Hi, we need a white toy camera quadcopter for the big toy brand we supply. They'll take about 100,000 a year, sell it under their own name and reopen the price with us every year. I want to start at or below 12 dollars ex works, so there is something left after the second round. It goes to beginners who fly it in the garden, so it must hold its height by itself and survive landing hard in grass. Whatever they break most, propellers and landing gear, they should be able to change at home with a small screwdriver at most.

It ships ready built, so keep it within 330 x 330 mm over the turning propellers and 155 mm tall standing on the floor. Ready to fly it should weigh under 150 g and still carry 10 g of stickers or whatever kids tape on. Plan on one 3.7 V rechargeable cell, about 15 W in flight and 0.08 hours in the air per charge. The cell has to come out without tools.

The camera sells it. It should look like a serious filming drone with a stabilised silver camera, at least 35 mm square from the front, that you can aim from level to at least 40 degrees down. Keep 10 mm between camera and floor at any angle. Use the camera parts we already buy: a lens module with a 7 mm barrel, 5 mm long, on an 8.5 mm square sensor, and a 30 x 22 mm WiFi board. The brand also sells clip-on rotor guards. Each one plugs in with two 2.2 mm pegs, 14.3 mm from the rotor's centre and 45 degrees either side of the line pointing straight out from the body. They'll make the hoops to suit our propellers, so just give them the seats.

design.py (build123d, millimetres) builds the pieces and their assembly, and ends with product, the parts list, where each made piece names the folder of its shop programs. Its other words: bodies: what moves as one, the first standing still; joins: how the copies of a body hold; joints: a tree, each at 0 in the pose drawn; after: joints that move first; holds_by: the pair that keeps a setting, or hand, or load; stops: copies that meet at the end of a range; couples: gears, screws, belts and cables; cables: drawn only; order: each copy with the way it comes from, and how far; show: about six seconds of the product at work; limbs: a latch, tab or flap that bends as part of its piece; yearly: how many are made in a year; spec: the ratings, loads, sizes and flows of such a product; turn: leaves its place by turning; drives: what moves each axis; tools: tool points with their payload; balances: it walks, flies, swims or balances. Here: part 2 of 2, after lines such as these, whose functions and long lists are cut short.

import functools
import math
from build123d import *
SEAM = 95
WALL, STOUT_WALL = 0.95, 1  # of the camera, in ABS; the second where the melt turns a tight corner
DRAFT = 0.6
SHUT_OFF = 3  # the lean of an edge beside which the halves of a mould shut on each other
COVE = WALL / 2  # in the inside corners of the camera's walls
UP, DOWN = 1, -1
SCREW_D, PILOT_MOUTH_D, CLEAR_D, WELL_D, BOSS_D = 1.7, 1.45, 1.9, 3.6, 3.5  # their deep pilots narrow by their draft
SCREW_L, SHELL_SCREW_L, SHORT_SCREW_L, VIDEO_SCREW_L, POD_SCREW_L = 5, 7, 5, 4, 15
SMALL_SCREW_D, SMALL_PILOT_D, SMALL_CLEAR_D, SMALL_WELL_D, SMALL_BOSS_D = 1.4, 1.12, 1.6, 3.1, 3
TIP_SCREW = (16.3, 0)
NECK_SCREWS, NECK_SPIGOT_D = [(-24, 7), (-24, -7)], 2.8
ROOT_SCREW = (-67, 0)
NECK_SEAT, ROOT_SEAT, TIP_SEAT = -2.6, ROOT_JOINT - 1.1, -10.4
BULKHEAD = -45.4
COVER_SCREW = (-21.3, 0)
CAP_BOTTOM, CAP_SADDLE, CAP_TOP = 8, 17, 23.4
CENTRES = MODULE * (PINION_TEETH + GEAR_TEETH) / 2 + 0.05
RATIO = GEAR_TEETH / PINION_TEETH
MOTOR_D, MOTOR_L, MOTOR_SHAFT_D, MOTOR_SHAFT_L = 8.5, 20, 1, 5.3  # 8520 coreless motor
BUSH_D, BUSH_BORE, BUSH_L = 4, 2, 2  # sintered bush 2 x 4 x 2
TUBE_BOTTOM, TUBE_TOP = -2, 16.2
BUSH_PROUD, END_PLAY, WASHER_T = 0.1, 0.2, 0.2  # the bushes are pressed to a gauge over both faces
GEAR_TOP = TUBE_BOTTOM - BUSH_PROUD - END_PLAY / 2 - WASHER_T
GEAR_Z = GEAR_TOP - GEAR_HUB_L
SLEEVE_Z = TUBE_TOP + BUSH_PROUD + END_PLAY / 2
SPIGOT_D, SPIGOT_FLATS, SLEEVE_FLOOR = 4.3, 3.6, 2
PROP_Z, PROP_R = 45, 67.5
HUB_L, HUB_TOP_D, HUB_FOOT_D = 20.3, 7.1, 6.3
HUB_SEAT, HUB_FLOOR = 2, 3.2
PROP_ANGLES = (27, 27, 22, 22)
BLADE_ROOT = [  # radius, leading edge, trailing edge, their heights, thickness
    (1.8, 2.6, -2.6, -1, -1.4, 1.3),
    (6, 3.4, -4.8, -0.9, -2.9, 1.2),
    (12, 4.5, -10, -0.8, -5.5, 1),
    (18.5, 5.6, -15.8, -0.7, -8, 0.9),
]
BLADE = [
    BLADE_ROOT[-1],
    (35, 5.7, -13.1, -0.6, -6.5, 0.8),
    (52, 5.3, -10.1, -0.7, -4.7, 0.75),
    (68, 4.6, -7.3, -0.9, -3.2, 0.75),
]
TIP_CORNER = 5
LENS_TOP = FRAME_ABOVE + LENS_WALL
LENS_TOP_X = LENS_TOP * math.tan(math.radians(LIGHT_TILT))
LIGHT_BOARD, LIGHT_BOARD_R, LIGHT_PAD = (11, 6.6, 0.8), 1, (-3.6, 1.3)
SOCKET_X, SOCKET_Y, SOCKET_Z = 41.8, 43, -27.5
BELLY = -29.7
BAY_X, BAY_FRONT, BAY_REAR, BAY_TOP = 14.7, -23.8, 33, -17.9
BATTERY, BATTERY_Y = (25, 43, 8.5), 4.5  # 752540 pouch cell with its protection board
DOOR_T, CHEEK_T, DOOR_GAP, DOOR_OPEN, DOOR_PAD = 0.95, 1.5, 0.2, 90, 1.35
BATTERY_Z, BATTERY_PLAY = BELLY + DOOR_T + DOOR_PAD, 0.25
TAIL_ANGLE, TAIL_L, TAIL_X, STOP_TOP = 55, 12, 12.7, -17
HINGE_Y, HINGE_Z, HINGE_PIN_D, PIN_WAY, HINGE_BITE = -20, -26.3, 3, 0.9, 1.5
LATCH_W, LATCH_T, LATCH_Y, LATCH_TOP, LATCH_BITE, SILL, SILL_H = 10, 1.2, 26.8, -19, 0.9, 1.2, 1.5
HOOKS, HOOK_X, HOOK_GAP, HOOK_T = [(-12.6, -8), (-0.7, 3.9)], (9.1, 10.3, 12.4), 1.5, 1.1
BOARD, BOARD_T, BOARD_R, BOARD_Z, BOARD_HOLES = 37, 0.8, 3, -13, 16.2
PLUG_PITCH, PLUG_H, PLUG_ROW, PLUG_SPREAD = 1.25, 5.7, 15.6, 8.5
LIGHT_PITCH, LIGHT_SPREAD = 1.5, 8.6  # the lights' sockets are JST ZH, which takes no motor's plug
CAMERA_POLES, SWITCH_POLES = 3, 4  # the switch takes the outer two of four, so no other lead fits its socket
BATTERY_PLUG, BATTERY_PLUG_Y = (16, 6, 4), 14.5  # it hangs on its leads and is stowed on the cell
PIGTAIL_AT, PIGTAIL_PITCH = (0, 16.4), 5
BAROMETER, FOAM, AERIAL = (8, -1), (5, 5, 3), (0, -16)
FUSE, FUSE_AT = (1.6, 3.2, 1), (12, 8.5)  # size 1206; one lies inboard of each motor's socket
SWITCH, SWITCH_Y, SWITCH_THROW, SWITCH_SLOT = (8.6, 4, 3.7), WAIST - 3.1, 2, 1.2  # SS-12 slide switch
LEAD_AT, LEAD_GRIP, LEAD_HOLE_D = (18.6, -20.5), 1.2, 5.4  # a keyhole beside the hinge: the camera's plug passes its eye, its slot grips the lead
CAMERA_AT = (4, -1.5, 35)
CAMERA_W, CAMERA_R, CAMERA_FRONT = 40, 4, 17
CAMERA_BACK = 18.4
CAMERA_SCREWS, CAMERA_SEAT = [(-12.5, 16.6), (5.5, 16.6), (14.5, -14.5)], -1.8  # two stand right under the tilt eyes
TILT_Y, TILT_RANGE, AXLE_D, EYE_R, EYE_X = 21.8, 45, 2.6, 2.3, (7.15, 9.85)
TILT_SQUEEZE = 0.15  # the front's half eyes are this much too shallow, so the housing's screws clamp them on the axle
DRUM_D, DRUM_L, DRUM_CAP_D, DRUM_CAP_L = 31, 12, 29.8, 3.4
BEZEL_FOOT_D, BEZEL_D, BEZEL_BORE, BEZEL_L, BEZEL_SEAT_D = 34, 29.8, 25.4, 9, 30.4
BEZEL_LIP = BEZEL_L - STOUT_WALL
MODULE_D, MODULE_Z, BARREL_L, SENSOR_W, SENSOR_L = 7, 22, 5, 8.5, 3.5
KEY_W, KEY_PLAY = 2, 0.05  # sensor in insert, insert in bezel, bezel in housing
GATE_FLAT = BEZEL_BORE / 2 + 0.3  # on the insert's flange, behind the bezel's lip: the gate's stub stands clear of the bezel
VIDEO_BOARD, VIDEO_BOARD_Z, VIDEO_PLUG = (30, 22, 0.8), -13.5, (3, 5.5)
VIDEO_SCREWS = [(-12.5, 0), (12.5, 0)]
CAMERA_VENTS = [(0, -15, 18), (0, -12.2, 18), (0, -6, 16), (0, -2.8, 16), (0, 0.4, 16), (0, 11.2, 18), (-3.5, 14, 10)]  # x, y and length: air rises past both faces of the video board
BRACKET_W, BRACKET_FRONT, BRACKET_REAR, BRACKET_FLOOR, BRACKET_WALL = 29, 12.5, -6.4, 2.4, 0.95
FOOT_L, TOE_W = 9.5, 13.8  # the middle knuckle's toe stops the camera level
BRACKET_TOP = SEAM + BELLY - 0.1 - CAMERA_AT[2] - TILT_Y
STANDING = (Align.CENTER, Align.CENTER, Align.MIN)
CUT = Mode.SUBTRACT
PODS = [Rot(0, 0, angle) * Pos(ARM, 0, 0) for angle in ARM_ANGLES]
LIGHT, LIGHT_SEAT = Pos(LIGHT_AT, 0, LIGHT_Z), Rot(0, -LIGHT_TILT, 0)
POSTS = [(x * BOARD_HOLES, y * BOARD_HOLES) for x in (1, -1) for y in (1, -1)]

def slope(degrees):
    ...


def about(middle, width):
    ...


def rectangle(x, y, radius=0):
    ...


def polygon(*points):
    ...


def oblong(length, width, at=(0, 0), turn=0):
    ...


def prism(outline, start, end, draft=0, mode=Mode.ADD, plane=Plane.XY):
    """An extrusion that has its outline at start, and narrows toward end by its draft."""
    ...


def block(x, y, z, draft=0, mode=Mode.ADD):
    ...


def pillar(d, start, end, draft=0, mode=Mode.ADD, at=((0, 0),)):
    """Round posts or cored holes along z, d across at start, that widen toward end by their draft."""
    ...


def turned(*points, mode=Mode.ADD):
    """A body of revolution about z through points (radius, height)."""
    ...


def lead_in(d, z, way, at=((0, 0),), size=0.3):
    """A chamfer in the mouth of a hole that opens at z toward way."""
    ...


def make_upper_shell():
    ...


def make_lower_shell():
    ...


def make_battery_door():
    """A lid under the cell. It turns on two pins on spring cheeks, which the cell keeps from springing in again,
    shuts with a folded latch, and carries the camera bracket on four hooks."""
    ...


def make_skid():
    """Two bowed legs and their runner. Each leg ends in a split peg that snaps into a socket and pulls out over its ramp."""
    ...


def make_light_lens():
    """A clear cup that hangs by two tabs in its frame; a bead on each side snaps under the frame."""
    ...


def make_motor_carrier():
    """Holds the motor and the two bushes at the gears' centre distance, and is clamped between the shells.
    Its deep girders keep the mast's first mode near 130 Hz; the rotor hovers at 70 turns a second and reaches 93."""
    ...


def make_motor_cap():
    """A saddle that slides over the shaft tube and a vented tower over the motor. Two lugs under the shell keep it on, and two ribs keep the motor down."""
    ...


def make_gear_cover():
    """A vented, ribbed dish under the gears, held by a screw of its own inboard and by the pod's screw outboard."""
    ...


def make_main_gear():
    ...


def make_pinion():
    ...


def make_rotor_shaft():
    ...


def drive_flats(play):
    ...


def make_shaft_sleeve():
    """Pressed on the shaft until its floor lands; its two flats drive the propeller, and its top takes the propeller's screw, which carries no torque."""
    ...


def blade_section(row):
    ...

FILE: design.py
def make_propeller_ccw():
    with BuildPart() as blade:
        loft([blade_section(row) for row in BLADE_ROOT])
        loft([blade_section(row) for row in BLADE])
        lead, trail = BLADE[-1][1] + 0.8, BLADE[-1][2] - 1.4
        with BuildSketch() as tip:
            add(rectangle((PROP_R - TIP_CORNER - 1, PROP_R + 2), (trail - 2, lead + 2)))
            add(rectangle((PROP_R - 3 * TIP_CORNER, PROP_R), (trail, lead), TIP_CORNER), mode=CUT)
        extrude(amount=HUB_L, both=True, mode=CUT)
    with BuildPart() as propeller:
        turned((0, -HUB_L), (HUB_FOOT_D / 2, -HUB_L), (HUB_TOP_D / 2, -1.2), (HUB_TOP_D / 2 - 0.02, 0.1), (0, 0.1))
        with PolarLocations(0, 2):
            add(blade.part)
        pillar(3, -HUB_SEAT, 1, DRAFT, CUT)
        pillar(SMALL_CLEAR_D, -HUB_L, 0, mode=CUT)
        prism(drive_flats(0.06), -HUB_L, -HUB_FLOOR, 0.5, CUT)
        lead_in(SPIGOT_D, -HUB_L, DOWN)
    return propeller.part


def make_propeller_cw():
    with BuildPart() as propeller:
        add(make_propeller_ccw())
        mirror(about=Plane.XZ, mode=Mode.REPLACE)
    return propeller.part


# Camera


def camera_outline(inset):
    return rectangle(about(0, CAMERA_W - 2 * inset), about(0, CAMERA_W - 2 * inset), CAMERA_R - inset)


def camera_seam(way):
    """What both halves have at their seam: buttressed half eyes for the tilt axle, and a notch for the drum."""
    wall, touch, curve = CAMERA_W / 2 - WALL / 2, EYE_R / math.sqrt(2), 0 if way == UP else 0.5
    with BuildSketch(mode=Mode.PRIVATE) as eye:
        with Locations((TILT_Y, 0)):
            Circle(EYE_R)
        add(polygon((wall, 0), (wall - curve, way * 5.5), (TILT_Y + touch, way * touch), (TILT_Y, 0)))
        add(rectangle((0, 30), (0, 6 * way)), mode=Mode.INTERSECT)
        with Locations((TILT_Y, -TILT_SQUEEZE if way == UP else 0)):
            Circle(AXLE_D / 2, mode=CUT)
    for side in (1, -1):
        prism(eye.sketch, *(side * x - CAMERA_AT[0] for x in EYE_X), plane=Plane.YZ)
    with Locations((-CAMERA_W / 2, 0, 0)):
        Cylinder(DRUM_D / 2 + 0.1, 2.6, rotation=(0, 90, 0), mode=CUT)


def make_camera_front():
    with BuildPart() as room:
        prism(camera_outline(WALL), 0, CAMERA_FRONT - WALL, DRAFT)
        fillet(room.edges().group_by(Axis.Z)[-1], COVE)
    with BuildPart() as front:
        prism(camera_outline(0), 0, CAMERA_FRONT, DRAFT)
        fillet(front.edges().group_by(Axis.Z)[-1], 0.8)
        add(room.part, mode=CUT)
        pillar(BEZEL_SEAT_D, 1, CAMERA_FRONT + 1, mode=CUT)
        block(about(0, KEY_W + 2 * KEY_PLAY), (0, -BEZEL_SEAT_D / 2 - WALL), (1, CAMERA_FRONT + 1), mode=CUT)
        pillar(BOSS_D - 0.2, 0, CAMERA_FRONT - WALL / 2, 0.5, at=CAMERA_SCREWS)
        for x, y in CAMERA_SCREWS[:2]:
            block(about(x, WALL), (y, CAMERA_W / 2 - WALL + 0.1), (0, CAMERA_FRONT - WALL / 2), -0.5)
        block(about(3.3 - CAMERA_W / 2, WALL), about(0, CAMERA_W - 1.5), (13, CAMERA_FRONT - WALL / 2), -DRAFT)  # stiffens the face over the drum
        pillar(2.9, 0, -0.6, at=CAMERA_SCREWS)
        pillar(PILOT_MOUTH_D, -0.6, CAMERA_FRONT - 2, -0.5, CUT, CAMERA_SCREWS)
        camera_seam(UP)
    return front.part


def camera_dome(inset):
    """The round back of the housing: a cylinder about the drum's axis, with the front's corners."""
    radius, depth = CAMERA_W / 2 - inset, CAMERA_BACK - inset
    with BuildPart() as dome:
        for k in range(9):
            angle = math.asin(depth / radius) * k / 8
            z = radius * math.sin(angle)
            with BuildSketch(Plane.XY.offset(-z)):
                RectangleRounded(2 * (radius - z * slope(DRAFT)), 2 * radius * math.cos(angle), CAMERA_R - inset)
        loft()
    return dome.part


def make_camera_back():
    with BuildPart() as fittings:
        pillar(WELL_D + 2 * WALL, 0, -CAMERA_BACK, DRAFT, at=CAMERA_SCREWS)
        pillar(SMALL_BOSS_D, VIDEO_BOARD_Z, -CAMERA_BACK, DRAFT, at=VIDEO_SCREWS)
        for side in (1, -1):
            block(about(VIDEO_PLUG[0], 5), about(side * (VIDEO_BOARD[1] / 2 - 2), WALL), (VIDEO_BOARD_Z, -CAMERA_BACK), -DRAFT)
            block(about(-CAMERA_W / 2 + 1.5 * WALL + 1.25, WALL), (side * 14.9, side * 21), (-0.2, -CAMERA_BACK), -DRAFT)
        add(camera_dome(WALL / 2), mode=Mode.INTERSECT)
    with BuildPart() as back:
        add(camera_dome(0))
        add(camera_dome(STOUT_WALL), mode=CUT)
        add(fittings.part)
        pillar(WELL_D, CAMERA_SEAT, -CAMERA_BACK, DRAFT, CUT, CAMERA_SCREWS)
        pillar(CLEAR_D, -3, 1, mode=CUT, at=CAMERA_SCREWS)
        pillar(3.05, -0.75, 1, mode=CUT, at=CAMERA_SCREWS)
        block(about(VIDEO_PLUG[0], 6.3), about(VIDEO_PLUG[1], 4), (-CAMERA_BACK - 1, -CAMERA_BACK + 2), mode=CUT)
        pillar(SMALL_PILOT_D, 0, WALL - CAMERA_BACK, mode=CUT, at=VIDEO_SCREWS)
        for x, y, length in CAMERA_VENTS:
            prism(oblong(length, 1.5, (x, y)), -CAMERA_BACK - 1, -8, mode=CUT)
        camera_seam(DOWN)
    return back.part


def make_camera_drum():
    """A hollow dummy of a gimbal motor; z counts outward from the side of the housing, and two tabs lie behind that wall."""
    body, cap, foot, step = DRUM_D / 2, DRUM_CAP_D / 2, -WALL - 1.15, DRUM_L - DRUM_CAP_L
    with BuildPart() as drum:
        turned(
            (body, foot), (body - 0.12, step - 0.3), (body - 0.4, step), (cap, step), (cap - 0.04, DRUM_L - 0.4), (cap - 0.4, DRUM_L), (0, DRUM_L),
            (0, DRUM_L - WALL), (cap - WALL - 0.04, DRUM_L - WALL), (cap - WALL, step - WALL), (body - WALL - 0.12, step - 2 * WALL), (body - WALL, foot),
        )
        fillet(drum.edges().filter_by(GeomType.CIRCLE).filter_by_position(Axis.Z, *about(DRUM_L - WALL, 0.1)), COVE)
        for side in (1, -1):
            block((-2.5, 2.5), (side * (body - 0.5), side * (body + 1.1)), (foot, -WALL - 0.2))
    return drum.part


def make_camera_bezel():
    """z counts from the camera's face."""
    outer, bore, seat = BEZEL_D / 2, BEZEL_BORE / 2, BEZEL_SEAT_D / 2 - 0.07
    with BuildPart() as bezel:
        with BuildSketch(Plane.XZ):
            with BuildLine():
                Polyline((outer + 0.25, 2.6), (outer, BEZEL_L - 0.5), (outer - 0.5, BEZEL_L), (bore + 0.3, BEZEL_L), (bore, BEZEL_L - 0.3), (bore, BEZEL_LIP),
                         (outer - WALL, BEZEL_LIP), (seat - STOUT_WALL, -1.6), (seat - 0.3, -1.6), (seat, -1.3), (seat, 0), (BEZEL_FOOT_D / 2, 0), (BEZEL_FOOT_D / 2, WALL))
                RadiusArc((BEZEL_FOOT_D / 2, WALL), (outer + 0.25, 2.6), 2)
            make_face()
        revolve(axis=Axis.Z)
        block(about(0, KEY_W), (0.3 - seat, -seat - WALL + 0.1), (0, -1.3))
        block(about(0, KEY_W), (-bore - 0.35, -outer + 0.2), (BEZEL_LIP, BEZEL_LIP - 2))
    return bezel.part


def make_lens_insert():
    """A stepped black dish behind the bezel's lip, with a square pocket for the lens module. z counts from the camera's face."""
    rim, lip, seat, stout = BEZEL_BORE / 2 - 0.07, BEZEL_LIP, MODULE_Z - CAMERA_FRONT, 1.1
    socket, pocket, mouth = MODULE_D / 2 + 0.06, SENSOR_W + 2 * KEY_PLAY, seat - BARREL_L - SENSOR_L / 2
    with BuildPart() as insert:
        with BuildSketch(Plane.XZ):
            with BuildLine():
                brim = Polyline(
                    (7.4, lip - 1), (5.3, lip - 1.3), (5.2, lip - 1.9), (2.4, lip - 2.2), (2.4, seat), (socket, seat), (socket, seat - 0.5), (5, seat - 0.5),
                    (5.8, lip - 2.8), (8.4, lip - 1.8), (rim - 0.8, lip - stout), (rim + 1.1, lip - stout), (rim + 1.1, lip), (rim, lip),
                    (rim, lip + 0.5), (rim - 0.8, lip + 0.5),
                )
                dish = RadiusArc(brim @ 1, (8.3, lip - 0.7), 12)
                ThreePointArc(dish @ 1, (7.8, lip - 0.2), brim @ 0)
            make_face()
        revolve(axis=Axis.Z)
        with BuildPart():
            prism(rectangle(about(0, pocket + 2 * stout), about(0, pocket + 2 * stout), stout), mouth, lip - 2.1, -0.5)
            block(about(0, pocket), about(0, pocket), (mouth, lip), 0.5, CUT)
            block(about(0, pocket + 0.6), about(0, pocket + 0.6), (mouth, mouth + 0.35), 45, CUT)
        block(about(0, KEY_W + 2 * KEY_PLAY), (-rim - 0.25, -rim - 2), (0, lip + 1), mode=CUT)
        block(about(0, BEZEL_D), (GATE_FLAT, BEZEL_D), (0, lip + 1), mode=CUT)
    return insert.part


def make_camera_bracket():
    """A tray that slides on the door's hooks, over three knuckles and the tilt axle, which is its origin."""
    half, clear, knuckle, toe = BRACKET_W / 2, 0.15, 1.7, CAMERA_W / 2 - FOOT_L * slope(DRAFT) - TILT_Y
    with BuildPart() as bracket:
        for end in (BRACKET_FRONT, BRACKET_REAR):
            block((-half, half), (BRACKET_FLOOR, BRACKET_TOP), (0, end), 0.5)
        middle, *outer = (about(0, 2 * (EYE_X[0] - clear)), *[(side * (EYE_X[1] + clear), side * (half - 0.5)) for side in (1, -1)])
        for across in (middle, *outer):
            with BuildSketch(Plane.YZ.offset(min(across))):
                Circle(knuckle)
                add(rectangle((0, BRACKET_FLOOR + 0.3), (-knuckle, 0)))
            extrude(amount=max(across) - min(across))
        for across in outer:
            block(across, (-knuckle, BRACKET_FLOOR + 0.3), (0, 2), 0.5)
        block(middle, (-knuckle, BRACKET_FLOOR + 0.3), (0, FOOT_L), 0.5)
        with BuildPart():
            prism(polygon((-knuckle, 0), (toe, FOOT_L), (0.3 - knuckle, FOOT_L), (0.3 - knuckle, 0)), *middle, plane=Plane.YZ)
            block(about(0, TOE_W), about(0, TOE_W), (0, FOOT_L + 1), SHUT_OFF, Mode.INTERSECT)
        Cylinder(AXLE_D / 2, BRACKET_W - 2, rotation=(0, 90, 0))
        block(about(0, 2 * EYE_X[0] - 2.3), (0.9 - knuckle, BRACKET_FLOOR), (-3, FOOT_L - 1), 0.5, CUT)
        lip, slot = BRACKET_TOP - HOOK_GAP + 0.2, HOOK_X[1] + 0.2
        room = [(half - BRACKET_WALL, BRACKET_FLOOR + BRACKET_WALL), (half - BRACKET_WALL, lip), (slot, lip), (slot, BRACKET_TOP + 1)]
        prism(polygon(*room, *[(-x, y) for x, y in room[::-1]]), BRACKET_REAR + WALL, BRACKET_FRONT + 1, -0.5, CUT)
    return bracket.part


# Boards


def make_flight_board():
    with BuildPart() as board:
        prism(rectangle(about(0, BOARD), about(0, BOARD), BOARD_R), 0, BOARD_T)
        pillar(CLEAR_D, 0, BOARD_T, mode=CUT, at=POSTS)
    return board.part


def make_light_board():
    with BuildPart() as board:
        prism(rectangle(about(0, LIGHT_BOARD[0]), about(0, LIGHT_BOARD[1]), LIGHT_BOARD_R), 0, LIGHT_BOARD[2])
    return board.part


def make_barometer_foam():
    with BuildPart() as foam:
        prism(rectangle(about(0, FOAM[0]), about(0, FOAM[1]), 1), 0, FOAM[2])
    return foam.part


# Bought parts


def make_screw(d, length):
    """A pan-head tapping screw with a cross recess."""
    head, height = round(1.9 * d, 1) / 2, 0.83 * d
    with BuildPart() as screw:
        turned((0, -length), (0.15, -length), (d / 2, 0.8 * d - length), (d / 2, 0), (head, 0), (head, 0.58 * height), (0.7 * head, height), (0, height))
        for turn in (0, 90):
            prism(oblong(1.1 * head, 0.22 * d, turn=turn), height / 2, height, mode=CUT)
    return screw.part


def make_motor_can():
    with BuildPart() as can:
        pillar(MOTOR_D, 0, MOTOR_L)
        chamfer(can.edges().filter_by(GeomType.CIRCLE), 0.2)
        pillar(2.2, 0, -0.6)
        pillar(MOTOR_SHAFT_D + 0.03, -1, MOTOR_L - 3, mode=CUT)
    return can.part


def make_motor_shaft():
    with BuildPart() as shaft:
        pillar(MOTOR_SHAFT_D, -MOTOR_SHAFT_L, MOTOR_L - 3.05)
    return shaft.part


def make_ring(outside, bore, length):
    with BuildPart() as ring:
        pillar(outside, 0, length)
        pillar(bore, 0, length, mode=CUT)
    return ring.part


def make_battery():
    with BuildPart() as battery:
        Box(*BATTERY, align=STANDING)
        fillet(battery.edges(), 1.2)
    return battery.part


def make_socket(poles, pitch=PLUG_PITCH, depth=3.2, height=4.2):
    """An upright keyed socket with its plug seated."""
    width = pitch * (poles - 1) + 3
    with BuildPart() as socket:
        block(about(0, width), about(0, depth), (0, height))
        block(about(0, width - 0.8), about(0, depth - 0.8), (height, PLUG_H))
        block(about(0, 1), (1, 2), (1.5, height), mode=CUT)
    return socket.part


def make_battery_socket():
    """A keyed two-pole plug and socket of 2.0 mm pitch, mated, each with ridges to grip."""
    length, width, height = BATTERY_PLUG
    with BuildPart() as socket:
        block(about(0, length), about(0, width), (0, height))
        for x in (-6, -4, 0, 4, 6):
            for side in (1, -1):
                block(about(x, 0.6), about(side * width / 2, 0.6), (0, height), mode=CUT)
    return socket.part


def make_motor_fuse():
    with BuildPart() as fuse:
        Box(*FUSE, align=STANDING)
    return fuse.part


def make_switch_body():
    with BuildPart() as body:
        Box(*SWITCH)
        block(about(0, SWITCH_THROW + 3.6), (0, 1.4), (-1.05, 1.05), mode=CUT)
        block(about(0, SWITCH_THROW + 1.7), (0, 3), (-0.8, 0.8), mode=CUT)
        for x in (-2.5, 0, 2.5):
            block(about(x, 0.7), (-SWITCH[1] / 2 - 2, -SWITCH[1] / 2), (-0.2, 0.2))
    return body.part


def make_switch_slider():
    with BuildPart() as slider:
        block(about(0, 3.6), (0.05, 1.35), (-1, 1))
        block(about(0, 1.5), (1, 6), (-0.75, 0.75))
    return slider.part


def make_lens_module():
    """z counts from the front of its barrel."""
    with BuildPart() as module:
        pillar(MODULE_D, 0, -BARREL_L)
        block(about(0, SENSOR_W), about(0, SENSOR_W), (-BARREL_L, -BARREL_L - SENSOR_L))
        with Locations((0, 0, -2)):
            Sphere(2.5)
    return module.part


def make_video_board():
    """With the socket for the ribbon in front, and the lead's socket and plug behind."""
    socket = make_socket(CAMERA_POLES)
    with BuildPart() as board:
        Box(*VIDEO_BOARD, align=STANDING)
        pillar(SMALL_CLEAR_D, 0, VIDEO_BOARD[2], mode=CUT, at=VIDEO_SCREWS)
        for x, y, size in ((-4, -3, 7), (5, -4, 5)):
            block(about(x, size), about(y, size), (0, VIDEO_BOARD[2] + 0.9))
        block((-8, 0), (5, 8), (0, VIDEO_BOARD[2] + 1.2))
        add(Pos(VIDEO_PLUG) * FLIPPED * socket)
    return board.part


# Places

FRAME = Pos(0, 0, SEAM)
ARMS = [FRAME * pod for pod in PODS]
SPINS = (-1, 1, -1, 1)  # seen from above, 1 is anticlockwise
ROTORS = [Pos(arm.position) * Rot(0, 0, -math.copysign(angle, arm.position.X)) for arm, angle in zip(ARMS, PROP_ANGLES)]
CAMERA = Pos(CAMERA_AT) * Rot(90, 0, 0)
TILT_AT = (0, CAMERA_AT[1], CAMERA_AT[2] + TILT_Y)
FLIPPED = Rot(180, 0, 0)
LIGHT_BOARDS = [arm * LIGHT * LIGHT_SEAT * Pos(LENS_TOP_X, 0, LENS_TOP + LIGHT_BOARD[2]) * FLIPPED for arm in ARMS]
BOARD_TOP = FRAME * Pos(0, 0, BOARD_Z + BOARD_T)
CORNERS = [(math.copysign(1, arm.position.X), math.copysign(1, arm.position.Y)) for arm in ARMS]
MOTOR_PLUGS = [Pos(x * PLUG_ROW, y * PLUG_SPREAD) * Rot(0, 0, -90 * y) for x, y in CORNERS]
LIGHT_PLUGS = [Pos(x * LIGHT_SPREAD, y * PLUG_ROW) for x, y in CORNERS]
FUSES = [Pos(x * FUSE_AT[0], y * FUSE_AT[1]) for x, y in CORNERS]
SWITCH_PLUG, CAMERA_PLUG = (Pos(x * PLUG_ROW, 0) * Rot(0, 0, 90) for x in (-1, 1))
FOUR = (1, 2, 3, 4)

if __name__ == "__main__":
    carrier, cap, cover, lens, light_board = make_motor_carrier(), make_motor_cap(), make_gear_cover(), make_light_lens(), make_light_board()
    can, motor_shaft, pinion, gear = make_motor_can(), make_motor_shaft(), make_pinion(), make_main_gear()
    shaft, sleeve, clockwise, anticlockwise = make_rotor_shaft(), make_shaft_sleeve(), make_propeller_cw(), make_propeller_ccw()
    bush, washer = make_ring(BUSH_D, BUSH_BORE, BUSH_L), make_ring(4, 2.1, WASHER_T)
    screw = make_screw(SCREW_D, SCREW_L)
    shell_screw, small_screw, video_screw, pod_screw = (make_screw(SMALL_SCREW_D, length) for length in (SHELL_SCREW_L, SHORT_SCREW_L, VIDEO_SCREW_L, POD_SCREW_L))
    skid, socket, light_socket, fuse = make_skid(), make_socket(2), make_socket(2, LIGHT_PITCH, depth=3.5, height=4.5), make_motor_fuse()
    shell_screws = [*[(*at, NECK_SEAT) for at in NECK_SCREWS], (*ROOT_SCREW, ROOT_SEAT)]
    assembly = Compound(children=[
        FRAME * make_lower_shell(),  # Lower shell-1
        FRAME * make_upper_shell(),  # Upper shell-1
        FRAME * make_battery_door(),  # Battery door-1
        *[FRAME * Rot(0, 0, turn) * Pos(SOCKET_X, 0, SOCKET_Z) * skid for turn in (0, 180)],  # Skid
        *[arm * carrier for arm in ARMS],  # Motor carrier
        *[arm * cap for arm in ARMS],  # Motor cap
        *[arm * cover for arm in ARMS],  # Gear cover
        *[arm * Pos(-CENTRES, 0, 0) * can for arm in ARMS],  # Motor can
        *[arm * Pos(-CENTRES, 0, 0) * motor_shaft for arm in ARMS],  # Motor shaft
        *[arm * Pos(-CENTRES, 0, -MOTOR_SHAFT_L) * pinion for arm in ARMS],  # Pinion
        *[arm * Pos(0, 0, z) * bush for z in (TUBE_BOTTOM - BUSH_PROUD, TUBE_TOP + BUSH_PROUD - BUSH_L) for arm in ARMS],  # Bush
        *[arm * Pos(0, 0, GEAR_Z) * shaft for arm in ARMS],  # Rotor shaft
        *[arm * Pos(0, 0, GEAR_Z) * gear for arm in ARMS],  # Main gear
        *[arm * Pos(0, 0, GEAR_TOP) * washer for arm in ARMS],  # Thrust washer
        *[rotor * Pos(0, 0, SLEEVE_Z) * sleeve for rotor in ROTORS],  # Shaft sleeve
        *[rotor * Pos(0, 0, PROP_Z) * clockwise for rotor in ROTORS[0::2]],  # Propeller CW
        *[rotor * Pos(0, 0, PROP_Z) * anticlockwise for rotor in ROTORS[1::2]],  # Propeller CCW
        *[rotor * Pos(0, 0, PROP_Z - HUB_SEAT) * small_screw for rotor in ROTORS],  # Propeller screw
        *[arm * Pos(*TIP_SCREW, TIP_SEAT) * FLIPPED * pod_screw for arm in ARMS],  # Pod screw
        *[arm * Pos(*COVER_SCREW, TIP_SEAT) * FLIPPED * small_screw for arm in ARMS],  # Cover screw
        *[arm * Pos(at) * FLIPPED * shell_screw for arm in ARMS for at in shell_screws],  # Shell screw
        *[arm * LIGHT * lens for arm in ARMS],  # Light lens
        *[place * light_board for place in LIGHT_BOARDS],  # Light board
        FRAME * Pos(0, 0, BOARD_Z) * make_flight_board(),  # Flight board-1
        *[BOARD_TOP * Pos(at) * screw for at in POSTS],  # Board screw
        BOARD_TOP * Pos(BAROMETER) * make_barometer_foam(),  # Barometer foam-1
        *[BOARD_TOP * place * socket for place in MOTOR_PLUGS],  # Lead socket
        *[BOARD_TOP * place * light_socket for place in LIGHT_PLUGS],  # Light socket
        *[BOARD_TOP * place * fuse for place in FUSES],  # Motor fuse
        BOARD_TOP * SWITCH_PLUG * make_socket(SWITCH_POLES),  # Switch socket-1
        BOARD_TOP * CAMERA_PLUG * make_socket(CAMERA_POLES),  # Camera socket-1
        FRAME * Pos(0, BATTERY_PLUG_Y, BATTERY_Z + BATTERY[2]) * make_battery_socket(),  # Battery socket-1
        FRAME * Pos(0, BATTERY_Y, BATTERY_Z) * make_battery(),  # Battery-1
        FRAME * Pos(0, SWITCH_Y, 0) * make_switch_body(),  # Power switch-1
        FRAME * Pos(-SWITCH_THROW / 2, SWITCH_Y, 0) * make_switch_slider(),  # Switch slider-1
        Pos(TILT_AT) * Rot(90, 0, 0) * make_camera_bracket(),  # Camera bracket-1
        CAMERA * make_camera_front(),  # Camera front-1
        CAMERA * make_camera_back(),  # Camera back-1
        CAMERA * Pos(-CAMERA_W / 2, 0, 0) * Rot(0, -90, 0) * make_camera_drum(),  # Camera drum-1
        CAMERA * Pos(0, 0, CAMERA_FRONT) * make_camera_bezel(),  # Camera bezel-1
        CAMERA * Pos(0, 0, CAMERA_FRONT) * make_lens_insert(),  # Lens insert-1
        CAMERA * Pos(0, 0, MODULE_Z) * make_lens_module(),  # Lens module-1
        CAMERA * Pos(0, 0, VIDEO_BOARD_Z) * make_video_board(),  # Video board-1
        *[CAMERA * Pos(*at, VIDEO_BOARD_Z + VIDEO_BOARD[2]) * video_screw for at in VIDEO_SCREWS],  # Video screw
        *[CAMERA * Pos(*at, CAMERA_SEAT) * FLIPPED * screw for at in CAMERA_SCREWS],  # Camera screw
    ])


# Product

# Behind their fuses the motors lift about 210 g at 3.7 V and 180 g from a cell that has sagged to 3.4 V, with 1.6 A each at full throttle.
# Hovering takes 4,250 rpm and 3.7 mN m at a rotor, so 2.6 V and 1 A at its motor, which then loses 0.55 W.
VOLTS, MOTOR_RPM, MOTOR_OHMS, FUSE_OHMS, GEAR_EFFICIENCY = 3.7, 45000, 0.55, 0.05, 0.9
IDLE_AMPS, RATED_AMPS, PEAK_AMPS = 0.12, 1.4, 2
MOTOR_K = (VOLTS - IDLE_AMPS * MOTOR_OHMS) / (MOTOR_RPM * math.pi / 30)  # N m an ampere
MOTOR = f"coreless motor 8520, 8.5 x 20 mm, knurled 1 mm shaft, {VOLTS} V {RATED_AMPS} A, {MOTOR_OHMS} ohm, {MOTOR_RPM} rpm unloaded"
SLIDE_SWITCH = "slide switch SS-12, 1 A"
MOTOR_WIRE, LIGHT_WIRE, BATTERY_WIRE, CAMERA_LEAD = 0.7, 0.5, 1.3, 1.3


def point(place, *at):
    return [round(v, 2) for v in (place * Pos(*at)).position]


def way(place, *direction):
    return [round(v, 3) for v in ((place * Pos(*direction)).position - place.position).normalized()]


def via(place, at, direction, body="frame"):
    return [body, point(place, *at), way(place, *direction)]


def cable(d, colour, *through):
    return {"d": d, "finish": f"{colour} plastic", "through": list(through)}


def flank(k, plug):
    """1 or -1: the side of arm k on which that plug stands."""
    return math.copysign(1, (PODS[k].inverse() * plug).position.Y)


def pin_at(k, plug, pole):
    """The plus pin (pole 1) or the minus pin of a plug, along arm k."""
    pitch = LIGHT_PITCH if plug is LIGHT_PLUGS[k] else PLUG_PITCH
    return (PODS[k].inverse() * plug * Pos(-pole * pitch / 2, 0)).position


def lane(k, plug, pole):
    """1 or -1: the side on which a lead runs beside its twin."""
    return math.copysign(1, pin_at(k, plug, pole).Y - pin_at(k, plug, -pole).Y)


def into_plug(k, plug, pole):
    """From beside the root boss down into a socket on the flight board."""
    pin, top = pin_at(k, plug, pole), BOARD_Z + BOARD_T + PLUG_H
    return [
        via(ARMS[k], (ROOT_SCREW[0], flank(k, plug) * 5 + 0.4 * lane(k, plug, pole), -3), (-1, 0, 0)),
        via(ARMS[k], (pin.X + 3, pin.Y, top + 3.5), (-1, 0, 0)), via(ARMS[k], (pin.X, pin.Y, top + 0.5), (0, 0, -1)), via(ARMS[k], (pin.X, pin.Y, top), (0, 0, -1)),
    ]


def motor_lead(k, pole, colour):
    arm, plug, bend = ARMS[k], MOTOR_PLUGS[k], 3 * MOTOR_WIRE
    duct, y = -CENTRES - MOTOR_D / 2 - 0.5, 0.4 * lane(k, plug, pole)
    return cable(
        MOTOR_WIRE, colour,
        via(arm, (duct + 2 * bend, y, MOTOR_L), (0, 0, 1)), via(arm, (duct + bend, y, MOTOR_L + bend), (-1, 0, 0)), via(arm, (duct, y, MOTOR_L), (0, 0, -1)),
        via(arm, (duct, y, CAP_BOTTOM), (0, 0, -1)), via(arm, (duct - 2.6, y, CAP_BOTTOM - 2.6), (-1, 0, 0)),
        via(arm, (BULKHEAD, flank(k, plug) * 1.2 + y, -3), (-1, 0, -0.1)), *into_plug(k, plug, pole),
    )


def light_lead(k, pole, colour):
    arm, plug = ARMS[k], LIGHT_PLUGS[k]
    pad = (arm.inverse() * LIGHT_BOARDS[k] * Pos(LIGHT_PAD[0], -LIGHT_PAD[1] * pole, 0)).position
    return cable(LIGHT_WIRE, colour, via(arm, pad, (-0.3, 0, 1)), via(arm, (BULKHEAD, flank(k, plug) * 1.2, 0.35 * pole - 4), (-1, 0, 0.15)), *into_plug(k, plug, pole))


def into_battery_plug(side, pole):
    """Down behind the flight board, forward over the cell and into one end of the stowed plug."""
    end, z, bend = BATTERY_PLUG[0] / 2, BATTERY_Z + BATTERY[2] + BATTERY_PLUG[2] / 2, 3.2 * BATTERY_WIRE
    x, y = side * (end + bend + 0.7 * pole), BATTERY_PLUG_Y + 1 + bend
    return [
        via(FRAME, (x, y + bend, z + bend), (0, 0, -1)), via(FRAME, (x, y, z), (0, -1, 0)), via(FRAME, (side * end, BATTERY_PLUG_Y - pole, z), (-side, 0, 0)),
    ]


def battery_lead(pole, colour):
    """The cell's own lead, beside the latch: lifting the cell draws the plug out of the bay."""
    end, x, z = BATTERY_Y + BATTERY[1] / 2, -LATCH_W / 2 - 1.8 - 0.7 * pole, BATTERY_Z + BATTERY[2] / 2
    return cable(
        BATTERY_WIRE, colour,
        via(FRAME, (x, end, z), (0, 1, 0)), via(FRAME, (x, end + 4.5, z + 4.5), (0, 0, 1)), via(FRAME, (x - 0.5, end + 5.5, -9), (0, 0, 1)),
        via(FRAME, (x - 3, end + 2, -4.5), (-0.6, -0.8, 0)), *into_battery_plug(-1, pole),
    )


def pigtail(pole, colour):
    """The flight board's supply lead, glued over its solder joints. It lets the plug out 20 mm beyond the belly."""
    x, y = PIGTAIL_AT[0] + pole * PIGTAIL_PITCH / 2, PIGTAIL_AT[1]
    return cable(
        BATTERY_WIRE, colour,
        via(BOARD_TOP, (x, y, 0), (0, 0, 1)), via(FRAME, (x, y, 0), (0, 0, 1)), via(FRAME, (6 + 1.5 * pole, y + 4, 6), (0.8, 0.6, 0)),
        via(FRAME, (12 + 0.7 * pole, y + 7.5, -1), (0, 0, -1)), *into_battery_plug(1, pole),
    )


def lens_ribbon():
    """Folded twice, and long enough to be plugged in with the halves of the housing side by side."""
    course = [
        ((0, 0, MODULE_Z - BARREL_L - SENSOR_L), (0, 0, -1)), ((0, -4, 9), (0, -1, 0)), ((0, -13, 5), (0, 0, -1)), ((-1, -8, 1), (0, 1, 0)),
        ((-4, 9, 0), (0, 1, 0)), ((-4, 12, -3), (0, 0, -1)), ((-4, 9.2, -6), (0, -1, 0)), ((-4, 6.5, VIDEO_BOARD_Z + 2), (0, 0, -1)),
    ]
    return cable(0.3, "orange", *[via(CAMERA, at, direction, "camera") for at, direction in course])


def switch_lead(pole):
    """From the switch's middle pin, and from the pin that the slider reaches at the end of its throw."""
    pin = SWITCH_PLUG * Pos(pole * (SWITCH_POLES - 1) * PLUG_PITCH / 2, 0, PLUG_H)
    return cable(
        MOTOR_WIRE, "red",
        via(FRAME, (1.25 - 1.25 * pole, SWITCH_Y - SWITCH[1] / 2 - 2, 0), (0, -1, 0)), via(FRAME, (-pole - 11, 10, 1), (-0.5, -1, 0)), via(BOARD_TOP * pin, (0, 0, 0), (0, 0, -1)),
    )


def camera_lead():
    """From the plug in the camera's back, along the bracket, and into the belly on the door's axis, where opening the door takes no slack."""
    plug, x = VIDEO_BOARD_Z - PLUG_H, LEAD_AT[0]
    return cable(
        CAMERA_LEAD, "red",
        via(CAMERA, (*VIDEO_PLUG, plug), (0, 0, -1), "camera"), via(CAMERA, (VIDEO_PLUG[0], 12, plug - 5), (0, 1, 0), "camera"),
        via(FRAME, (12, 13, BELLY - 2.5), (0.6, -1, 0.1), "door"), via(FRAME, (x - 2.2, -4, BELLY - 3), (0.1, -1, 0), "door"),
        via(FRAME, (*LEAD_AT, BELLY + 1.5), (0, 0, 1)), via(FRAME, (x + 3.5, -9, BOARD_Z - 3), (0, 1, 0.6)),
        via(FRAME, (PLUG_ROW + 9, 0, BOARD_Z + 6), (0, 0, 1)), via(FRAME, (PLUG_ROW + 4.5, 0, BOARD_Z + BOARD_T + PLUG_H + 4.5), (-1, 0, 0)),
        via(BOARD_TOP * CAMERA_PLUG, (0, 0, PLUG_H), (0, 0, -1)),
    )


def moulded(name, material, finish):
    return {"folder": name.lower().replace(" ", "_"), "material": material, "finish": finish}


def copies(name, numbers=FOUR):
    return [f"{name}-{k}" for k in numbers]

def propeller(k):
    return f"Propeller {'CW' if SPINS[k - 1] < 0 else 'CCW'}-{(k + 1) // 2}"


def put(names, source=None, travel=0):
    return {"put": [names] if isinstance(names, str) else names, **({"from": source, "travel": travel} if source else {})}


ABOVE, BELOW, AHEAD, BEHIND = [0, 0, 1], [0, 0, -1], [0, -1, 0], [0, 1, 0]


def drive_steps(k):
    motor = [put([f"Motor can-{k}", f"Motor shaft-{k}"]), put(f"Pinion-{k}", BELOW, 8)]
    spindle = [put(f"Rotor shaft-{k}"), put(f"Main gear-{k}", ABOVE, 45), put(f"Thrust washer-{k}", ABOVE, 40)]
    drive = [
        put(f"Motor carrier-{k}"), put(f"Bush-{k}", BELOW, 5), put(f"Bush-{k + 4}", ABOVE, 5), put(f"@motor {k}", ABOVE, 25),
        put(f"@spindle {k}", BELOW, 45), put(f"Shaft sleeve-{k}", ABOVE, 22),
    ]
    return [{"group": f"motor {k}", "steps": motor}, {"group": f"spindle {k}", "steps": spindle}, {"group": f"drive {k}", "steps": drive}]


def rotor_torque(amps):
    return round((amps - IDLE_AMPS) * MOTOR_K * RATIO * GEAR_EFFICIENCY, 4)


def fly(turns, seconds):
    return {"move": {f"rotor {k}": 360 * n for k, n in zip(FOUR, turns)}, "seconds": seconds, "steady": True}


WHITE, SILVER = "white plastic", "#b9b9bc paint"
MOULDINGS = [
    ("Lower shell", "PP", WHITE), ("Upper shell", "PP", WHITE), ("Battery door", "ABS", WHITE), ("Skid", "PP", WHITE),
    ("Motor carrier", "PP-GF30", WHITE), ("Motor cap", "PP", WHITE), ("Gear cover", "PP", WHITE),
    ("Pinion", "PA6", WHITE), ("Main gear", "acetal (POM)", WHITE), ("Shaft sleeve", "PA6", "#c4c4c4 plastic"),
    ("Propeller CW", "PP", WHITE), ("Propeller CCW", "PP", WHITE), ("Light lens", "PC", "clear"),
    ("Camera bracket", "PA6", WHITE), ("Camera front", "ABS", SILVER), ("Camera back", "ABS", SILVER), ("Camera drum", "ABS", SILVER),
    ("Camera bezel", "ABS", SILVER), ("Lens insert", "ABS", "black plastic"),
]
CAMERA_PIECES = ["Camera front-1", "Camera back-1", "Camera drum-1", "Camera bezel-1", "Lens insert-1", "Lens module-1", "Video board-1",
                 *copies("Video screw", (1, 2)), *copies("Camera screw", (1, 2, 3))]
SOLDERED = [*copies("Lead socket"), *copies("Light socket"), "Switch socket-1", "Camera socket-1", *copies("Motor fuse")]
HINGE_AT = point(FRAME, 0, HINGE_Y, HINGE_Z)
LATCH_PIVOT, LATCH_SWING = (0, BAY_REAR - SILL - DOOR_GAP - 0.9, LATCH_TOP - LATCH_T - 0.5), 7.5

product = {
    "name": "Camera quadcopter",
    "yearly": 100000,
    "balances": True,
    "pieces": {
        **{name: moulded(name, material, finish) for name, material, finish in MOULDINGS},
        "Rotor shaft": {"folder": "rotor_shaft", "material": "stainless steel 420", "finish": "stainless steel"},
        "Flight board": {"folder": "flight_board", "material": "FR4", "finish": "red plastic"},
        "Light board": {"folder": "light_board", "material": "FR4", "finish": "white plastic"},
        "Barometer foam": {"folder": "barometer_foam", "material": "foam", "finish": "black foam"},
        "Motor can": {"bought": MOTOR, "material": "steel", "finish": "blackened steel", "grams": 4.6},
        "Motor shaft": {"bought": MOTOR, "material": "steel", "finish": "steel", "grams": 0.2},
        "Bush": {"bought": "sintered bronze bush 2 x 4 x 2, oiled", "material": "sintered bronze", "finish": "bronze", "grams": 0.13},
        "Thrust washer": {"bought": "shim washer 2.1 x 4 x 0.2", "material": "steel", "finish": "steel", "grams": 0.015},
        **{name: {"bought": f"TAPPING {SMALL_SCREW_D}x{SHORT_SCREW_L}"} for name in ("Propeller screw", "Cover screw")},
        "Video screw": {"bought": f"TAPPING {SMALL_SCREW_D}x{VIDEO_SCREW_L}"},
        "Pod screw": {"bought": f"TAPPING {SMALL_SCREW_D}x{POD_SCREW_L}"},
        "Shell screw": {"bought": f"TAPPING {SMALL_SCREW_D}x{SHELL_SCREW_L}"},
        **{name: {"bought": f"TAPPING {SCREW_D}x{SCREW_L}"} for name in ("Board screw", "Camera screw")},
        "Lead socket": {"bought": "keyed socket and plug, 2 poles, 1.25 mm pitch, 2 A", "material": "PA6", "finish": "#eee8d5 plastic", "grams": 0.06},
        "Light socket": {"bought": "keyed socket and plug JST ZH, 2 poles, 1.5 mm pitch, 1 A", "material": "PA6", "finish": "#eee8d5 plastic", "grams": 0.07},
        "Switch socket": {"bought": "keyed socket and plug, 4 poles, 1.25 mm pitch, 2 A", "material": "PA6", "finish": "#eee8d5 plastic", "grams": 0.1},
        "Camera socket": {"bought": "keyed socket and plug, 3 poles, 1.25 mm pitch, 2 A", "material": "PA6", "finish": "#eee8d5 plastic", "grams": 0.08},
        "Motor fuse": {"bought": f"resettable fuse 1206, 6 V, holds 2 A, trips at 4 A, {FUSE_OHMS} ohm", "material": "FR4", "finish": "green plastic", "grams": 0.01},
        "Battery socket": {"bought": "keyed in-line plug and socket BT2.0, 2 poles, 2.0 mm pitch, 9 A", "material": "PA6", "finish": "#eee8d5 plastic", "grams": 0.5},
        "Battery": {"bought": "lithium polymer battery 752540, 3.7 V 500 mAh 25C, with protection board and thermistor", "material": "aluminium", "finish": "aluminium", "grams": 14},
        "Power switch": {"bought": SLIDE_SWITCH, "material": "steel", "finish": "steel", "grams": 0.25},
        "Switch slider": {"bought": SLIDE_SWITCH, "material": "acetal (POM)", "finish": "black plastic", "grams": 0.03},
        "Lens module": {"bought": "VGA camera module 640 x 480 with M7 lens", "material": "PC", "finish": "#3a1420 plastic", "grams": 0.5},
        "Video board": {"bought": "WiFi video module 2.4 GHz, 3.7 V 0.3 A", "material": "FR4", "finish": "green plastic", "grams": 1.4},
    },
    "bodies": {
        "frame": ["Lower shell-1"],
        **{f"rotor {k}": [f"Rotor shaft-{k}", f"Main gear-{k}", f"Thrust washer-{k}", f"Shaft sleeve-{k}", propeller(k), f"Propeller screw-{k}"] for k in FOUR},
        **{f"motor {k}": [f"Motor shaft-{k}", f"Pinion-{k}"] for k in FOUR},
        "door": ["Battery door-1", "Camera bracket-1"],
        "camera": CAMERA_PIECES,
        "slider": ["Switch slider-1"],
    },
    "joins": [
        *[[f"Bush-{k + upper}", f"Motor carrier-{k}", "press"] for k in FOUR for upper in (0, 4)],
        *[[f"{a}-{k}", f"{b}-{k}", "press"] for k in FOUR for a, b in (
            ("Motor can", "Motor carrier"), ("Pinion", "Motor shaft"), ("Main gear", "Rotor shaft"), ("Shaft sleeve", "Rotor shaft"))],
        *[[name, "Lower shell-1", "snap"] for name in (*copies("Light lens"), *copies("Skid", (1, 2)), "Battery-1")],
        ["Battery door-1", "Lower shell-1", "snap"],  # only its pins snap in, and they stay a hinge
        *[[f"Light board-{k}", f"Light lens-{k}", "glue"] for k in FOUR],
        *[[name, "Flight board-1", "solder"] for name in SOLDERED],
        ["Battery socket-1", "Battery-1", "rests"],
        ["Barometer foam-1", "Flight board-1", "glue"],  # at its rim; its middle lies squeezed by a third on the barometer
        ["Camera bracket-1", "Battery door-1", "snap"],
        ["Camera bezel-1", "Camera front-1", "glue"],
        ["Lens insert-1", "Camera bezel-1", "glue"],
        ["Lens module-1", "Lens insert-1", "glue"],
    ],
    "joints": [
        *[{"name": f"rotor {k}", "type": "hinge", "on": "frame", "moves": f"rotor {k}", "at": point(ARMS[k - 1], 0, 0, TUBE_TOP / 2), "axis": [0, 0, SPINS[k - 1]]} for k in FOUR],
        *[{"name": f"motor {k}", "type": "hinge", "on": "frame", "moves": f"motor {k}", "at": point(ARMS[k - 1], -CENTRES, 0, MOTOR_L / 2), "axis": [0, 0, SPINS[k - 1]]} for k in FOUR],
        {"name": "door", "type": "hinge", "on": "frame", "moves": "door", "at": HINGE_AT, "axis": [-1, 0, 0], "range": [0, DOOR_OPEN],
         "after": {"latch": LATCH_SWING}, "holds_by": ["Battery door-1", "Lower shell-1"]},
        {"name": "camera tilt", "type": "hinge", "on": "door", "moves": "camera", "at": TILT_AT, "axis": [1, 0, 0], "range": [0, TILT_RANGE],
         "holds_by": ["Camera front-1", "Camera bracket-1"]},
        {"name": "switch", "type": "slide", "on": "frame", "moves": "slider", "at": point(FRAME, 0, SWITCH_Y, 0), "axis": [1, 0, 0], "range": [0, SWITCH_THROW]},
    ],
    "limbs": [
        {"name": "latch", "of": "Battery door-1", "box": [[-LATCH_W / 2 - 0.5, LATCH_PIVOT[1] - 1.1, BELLY - 3], [LATCH_W / 2 + 0.5, BAY_REAR, LATCH_PIVOT[2]]],
         "at": point(FRAME, *LATCH_PIVOT), "axis": [-1, 0, 0], "range": [0, LATCH_SWING]},
    ],
    "stops": [
        {"joint": "door", "at": DOOR_OPEN, "between": ["Battery door-1", "Lower shell-1"]},
        {"joint": "camera tilt", "at": 0, "between": ["Camera front-1", "Camera bracket-1"]},
        {"joint": "camera tilt", "at": TILT_RANGE, "between": ["Camera back-1", "Camera bracket-1"]},
        *[{"joint": "switch", "at": end, "between": ["Switch slider-1", "Power switch-1"]} for end in (0, SWITCH_THROW)],
    ],
    "couples": [{"follows": f"motor {k}", "drive": f"rotor {k}", "ratio": -RATIO, "between": [f"Pinion-{k}", f"Main gear-{k}"]} for k in FOUR],
    "drives": [
        {"joint": f"rotor {k}", "by": [f"Motor can-{k}", f"Motor shaft-{k}"], "rated": rotor_torque(RATED_AMPS), "peak": rotor_torque(PEAK_AMPS),
         "speed": round(math.degrees((VOLTS - RATED_AMPS * (MOTOR_OHMS + FUSE_OHMS)) / MOTOR_K) / RATIO, -2)} for k in FOUR
    ],
    "tools": [{"on": "Lens insert-1", "at": point(CAMERA, 0, 0, CAMERA_FRONT + BEZEL_L), "payload_kg": 0.01}],
    # Rails:  VBAT, 3.7 V from the cell by its 24 AWG lead, the battery plug, the pigtail and J1: up to 4.4 A in hover, 8.5 A at most.
    #         VSW, 3.7 V from VBAT through the power switch (switch leads, four-pole J10): 0.4 A for regulator, lights and camera.
    #         VMOT, 3.7 V from VBAT through the main MOSFET Q6, which Q7 turns on only while VSW is up: 8 A at most for the motors.
    #         +3V0 from regulator U5: 50 mA for controller U1, gyro and accelerometer U2, barometer U3, receiver U4 and current amplifier U6.
    # Motors 1 to 4: VMOT, resettable fuses F1 to F4 (hold 2 A, trip at 4 A), low-side MOSFETs Q1 to Q4 (5 A) with flyback diodes, J2 to J5, two 28 AWG leads each, 2 A at most.
    #         The controller pulses them at 50 kHz, ramps the pulse width, reads the current on shunt R10 through U6, and cuts all four when a rotor is caught.
    # Lights 1 to 4: VSW, MOSFET Q5, J6 to J9 (1.5 mm pitch), two leads each, 15 mA.  Camera: VSW, ground and shutter line by J11 and the red lead.
    # Stop: the switch takes VSW from the controller and, by Q6, VMOT from the motors. There are no brakes, encoders or fans.
    "cables": [
        *[motor_lead(k, pole, colour) for k in range(4) for pole, colour in zip((1, -1), ("red", "blue") if SPINS[k] < 0 else ("white", "black"))],
        *[light_lead(k, pole, colour) for k in range(4) for pole, colour in ((1, "yellow"), (-1, "black"))],
        *[lead(pole, colour) for lead in (battery_lead, pigtail) for pole, colour in ((-1, "red"), (1, "black"))],
        switch_lead(1), switch_lead(-1), camera_lead(), lens_ribbon(),
        cable(0.5, "white", via(CAMERA, (8, -8, VIDEO_BOARD_Z + VIDEO_BOARD[2]), (0, 0, 1), "camera"), via(CAMERA, (16, 4, 12), (0, 1, 0.5), "camera")),  # WiFi aerial
        cable(0.5, "white", via(BOARD_TOP, (*AERIAL, 0), (0, 0, 1)), via(BOARD_TOP, (0, -24, 28), (0, -0.5, 1))),  # receiver aerial
    ],
    "order": [
        *[step for k in FOUR for step in drive_steps(k)],
        {"group": "board", "steps": [put("Flight board-1"), put(SOLDERED, ABOVE, 10), put("Barometer foam-1", ABOVE, 10)]},
        {"group": "lens", "steps": [put("Camera bezel-1"), put("Lens insert-1", BEHIND, 15), put("Lens module-1", BEHIND, 15)]},
        {"group": "back", "steps": [put("Camera back-1"), put("Video board-1", AHEAD, 20), put(copies("Video screw", (1, 2)), AHEAD, 20)]},
        {"group": "camera", "steps": [
            put("Camera front-1"), put("@lens", AHEAD, 12), put("Camera drum-1", BEHIND, 25), put("Camera bracket-1", BEHIND, 35), put("@back", BEHIND, 25),
            put(copies("Camera screw", (1, 2, 3)), BEHIND, 25),
        ]},
        {"group": "door", "steps": [
            put("Battery door-1"), {"put": ["@camera"], "path": [[0, BRACKET_FRONT - BRACKET_REAR, 0], [0, 0, -15]]},
        ]},
        {"group": "cell", "steps": [put("Battery-1"), put("Battery socket-1", ABOVE, 5)]},
        put("Lower shell-1"),
        put(copies("Light lens"), ABOVE, 25),
        put(copies("Light board"), ABOVE, 20),
        put(["Power switch-1", "Switch slider-1"], ABOVE, 10),
        put("@board", ABOVE, 25),
        put(copies("Board screw"), ABOVE, 25),
        *[put(f"@drive {k}", ABOVE, 15) for k in FOUR],
        put(copies("Motor cap"), ABOVE, 36),
        put("Upper shell-1", ABOVE, 50),
        put(copies("Shell screw", range(1, 13)), BELOW, 40),
        put(copies("Gear cover"), BELOW, 10),
        put([*copies("Pod screw"), *copies("Cover screw")], BELOW, 20),
        put(copies("Skid", (1, 2)), BELOW, 12),
        put([propeller(k) for k in FOUR], ABOVE, 25),
        put(copies("Propeller screw"), ABOVE, 10),
        put("@cell", BELOW, 20),  # on the line it follows the door, which stands open for it
        {"put": ["@door"], "turn": {"at": HINGE_AT, "axis": [-1, 0, 0], "angle": TAIL_ANGLE}, "from": BELOW, "travel": 25},
    ],
    "show": [
        {"move": {"camera tilt": TILT_RANGE}, "seconds": 0.6},  # the camera is aimed by hand
        {"move": {"camera tilt": TILT_RANGE / 3, "switch": SWITCH_THROW}, "seconds": 0.5},
        {"light": True, "seconds": 0.3},
        fly((2, 2, 2, 2), 1),  # spin up
        fly((7, 7, 7, 7), 1.3),  # hover
        fly((12, 10, 12, 10), 1.2),  # yaw: one diagonal runs faster
        fly((16, 14, 18, 16), 1.3),  # pitch forward: the rear pair runs faster
    ],
    "spec": {
        "size": [None, None, SEAM + PROP_Z], "volts": VOLTS, "watts": 15, "run_hours": 0.08,
        "grams": 110,
    },
}
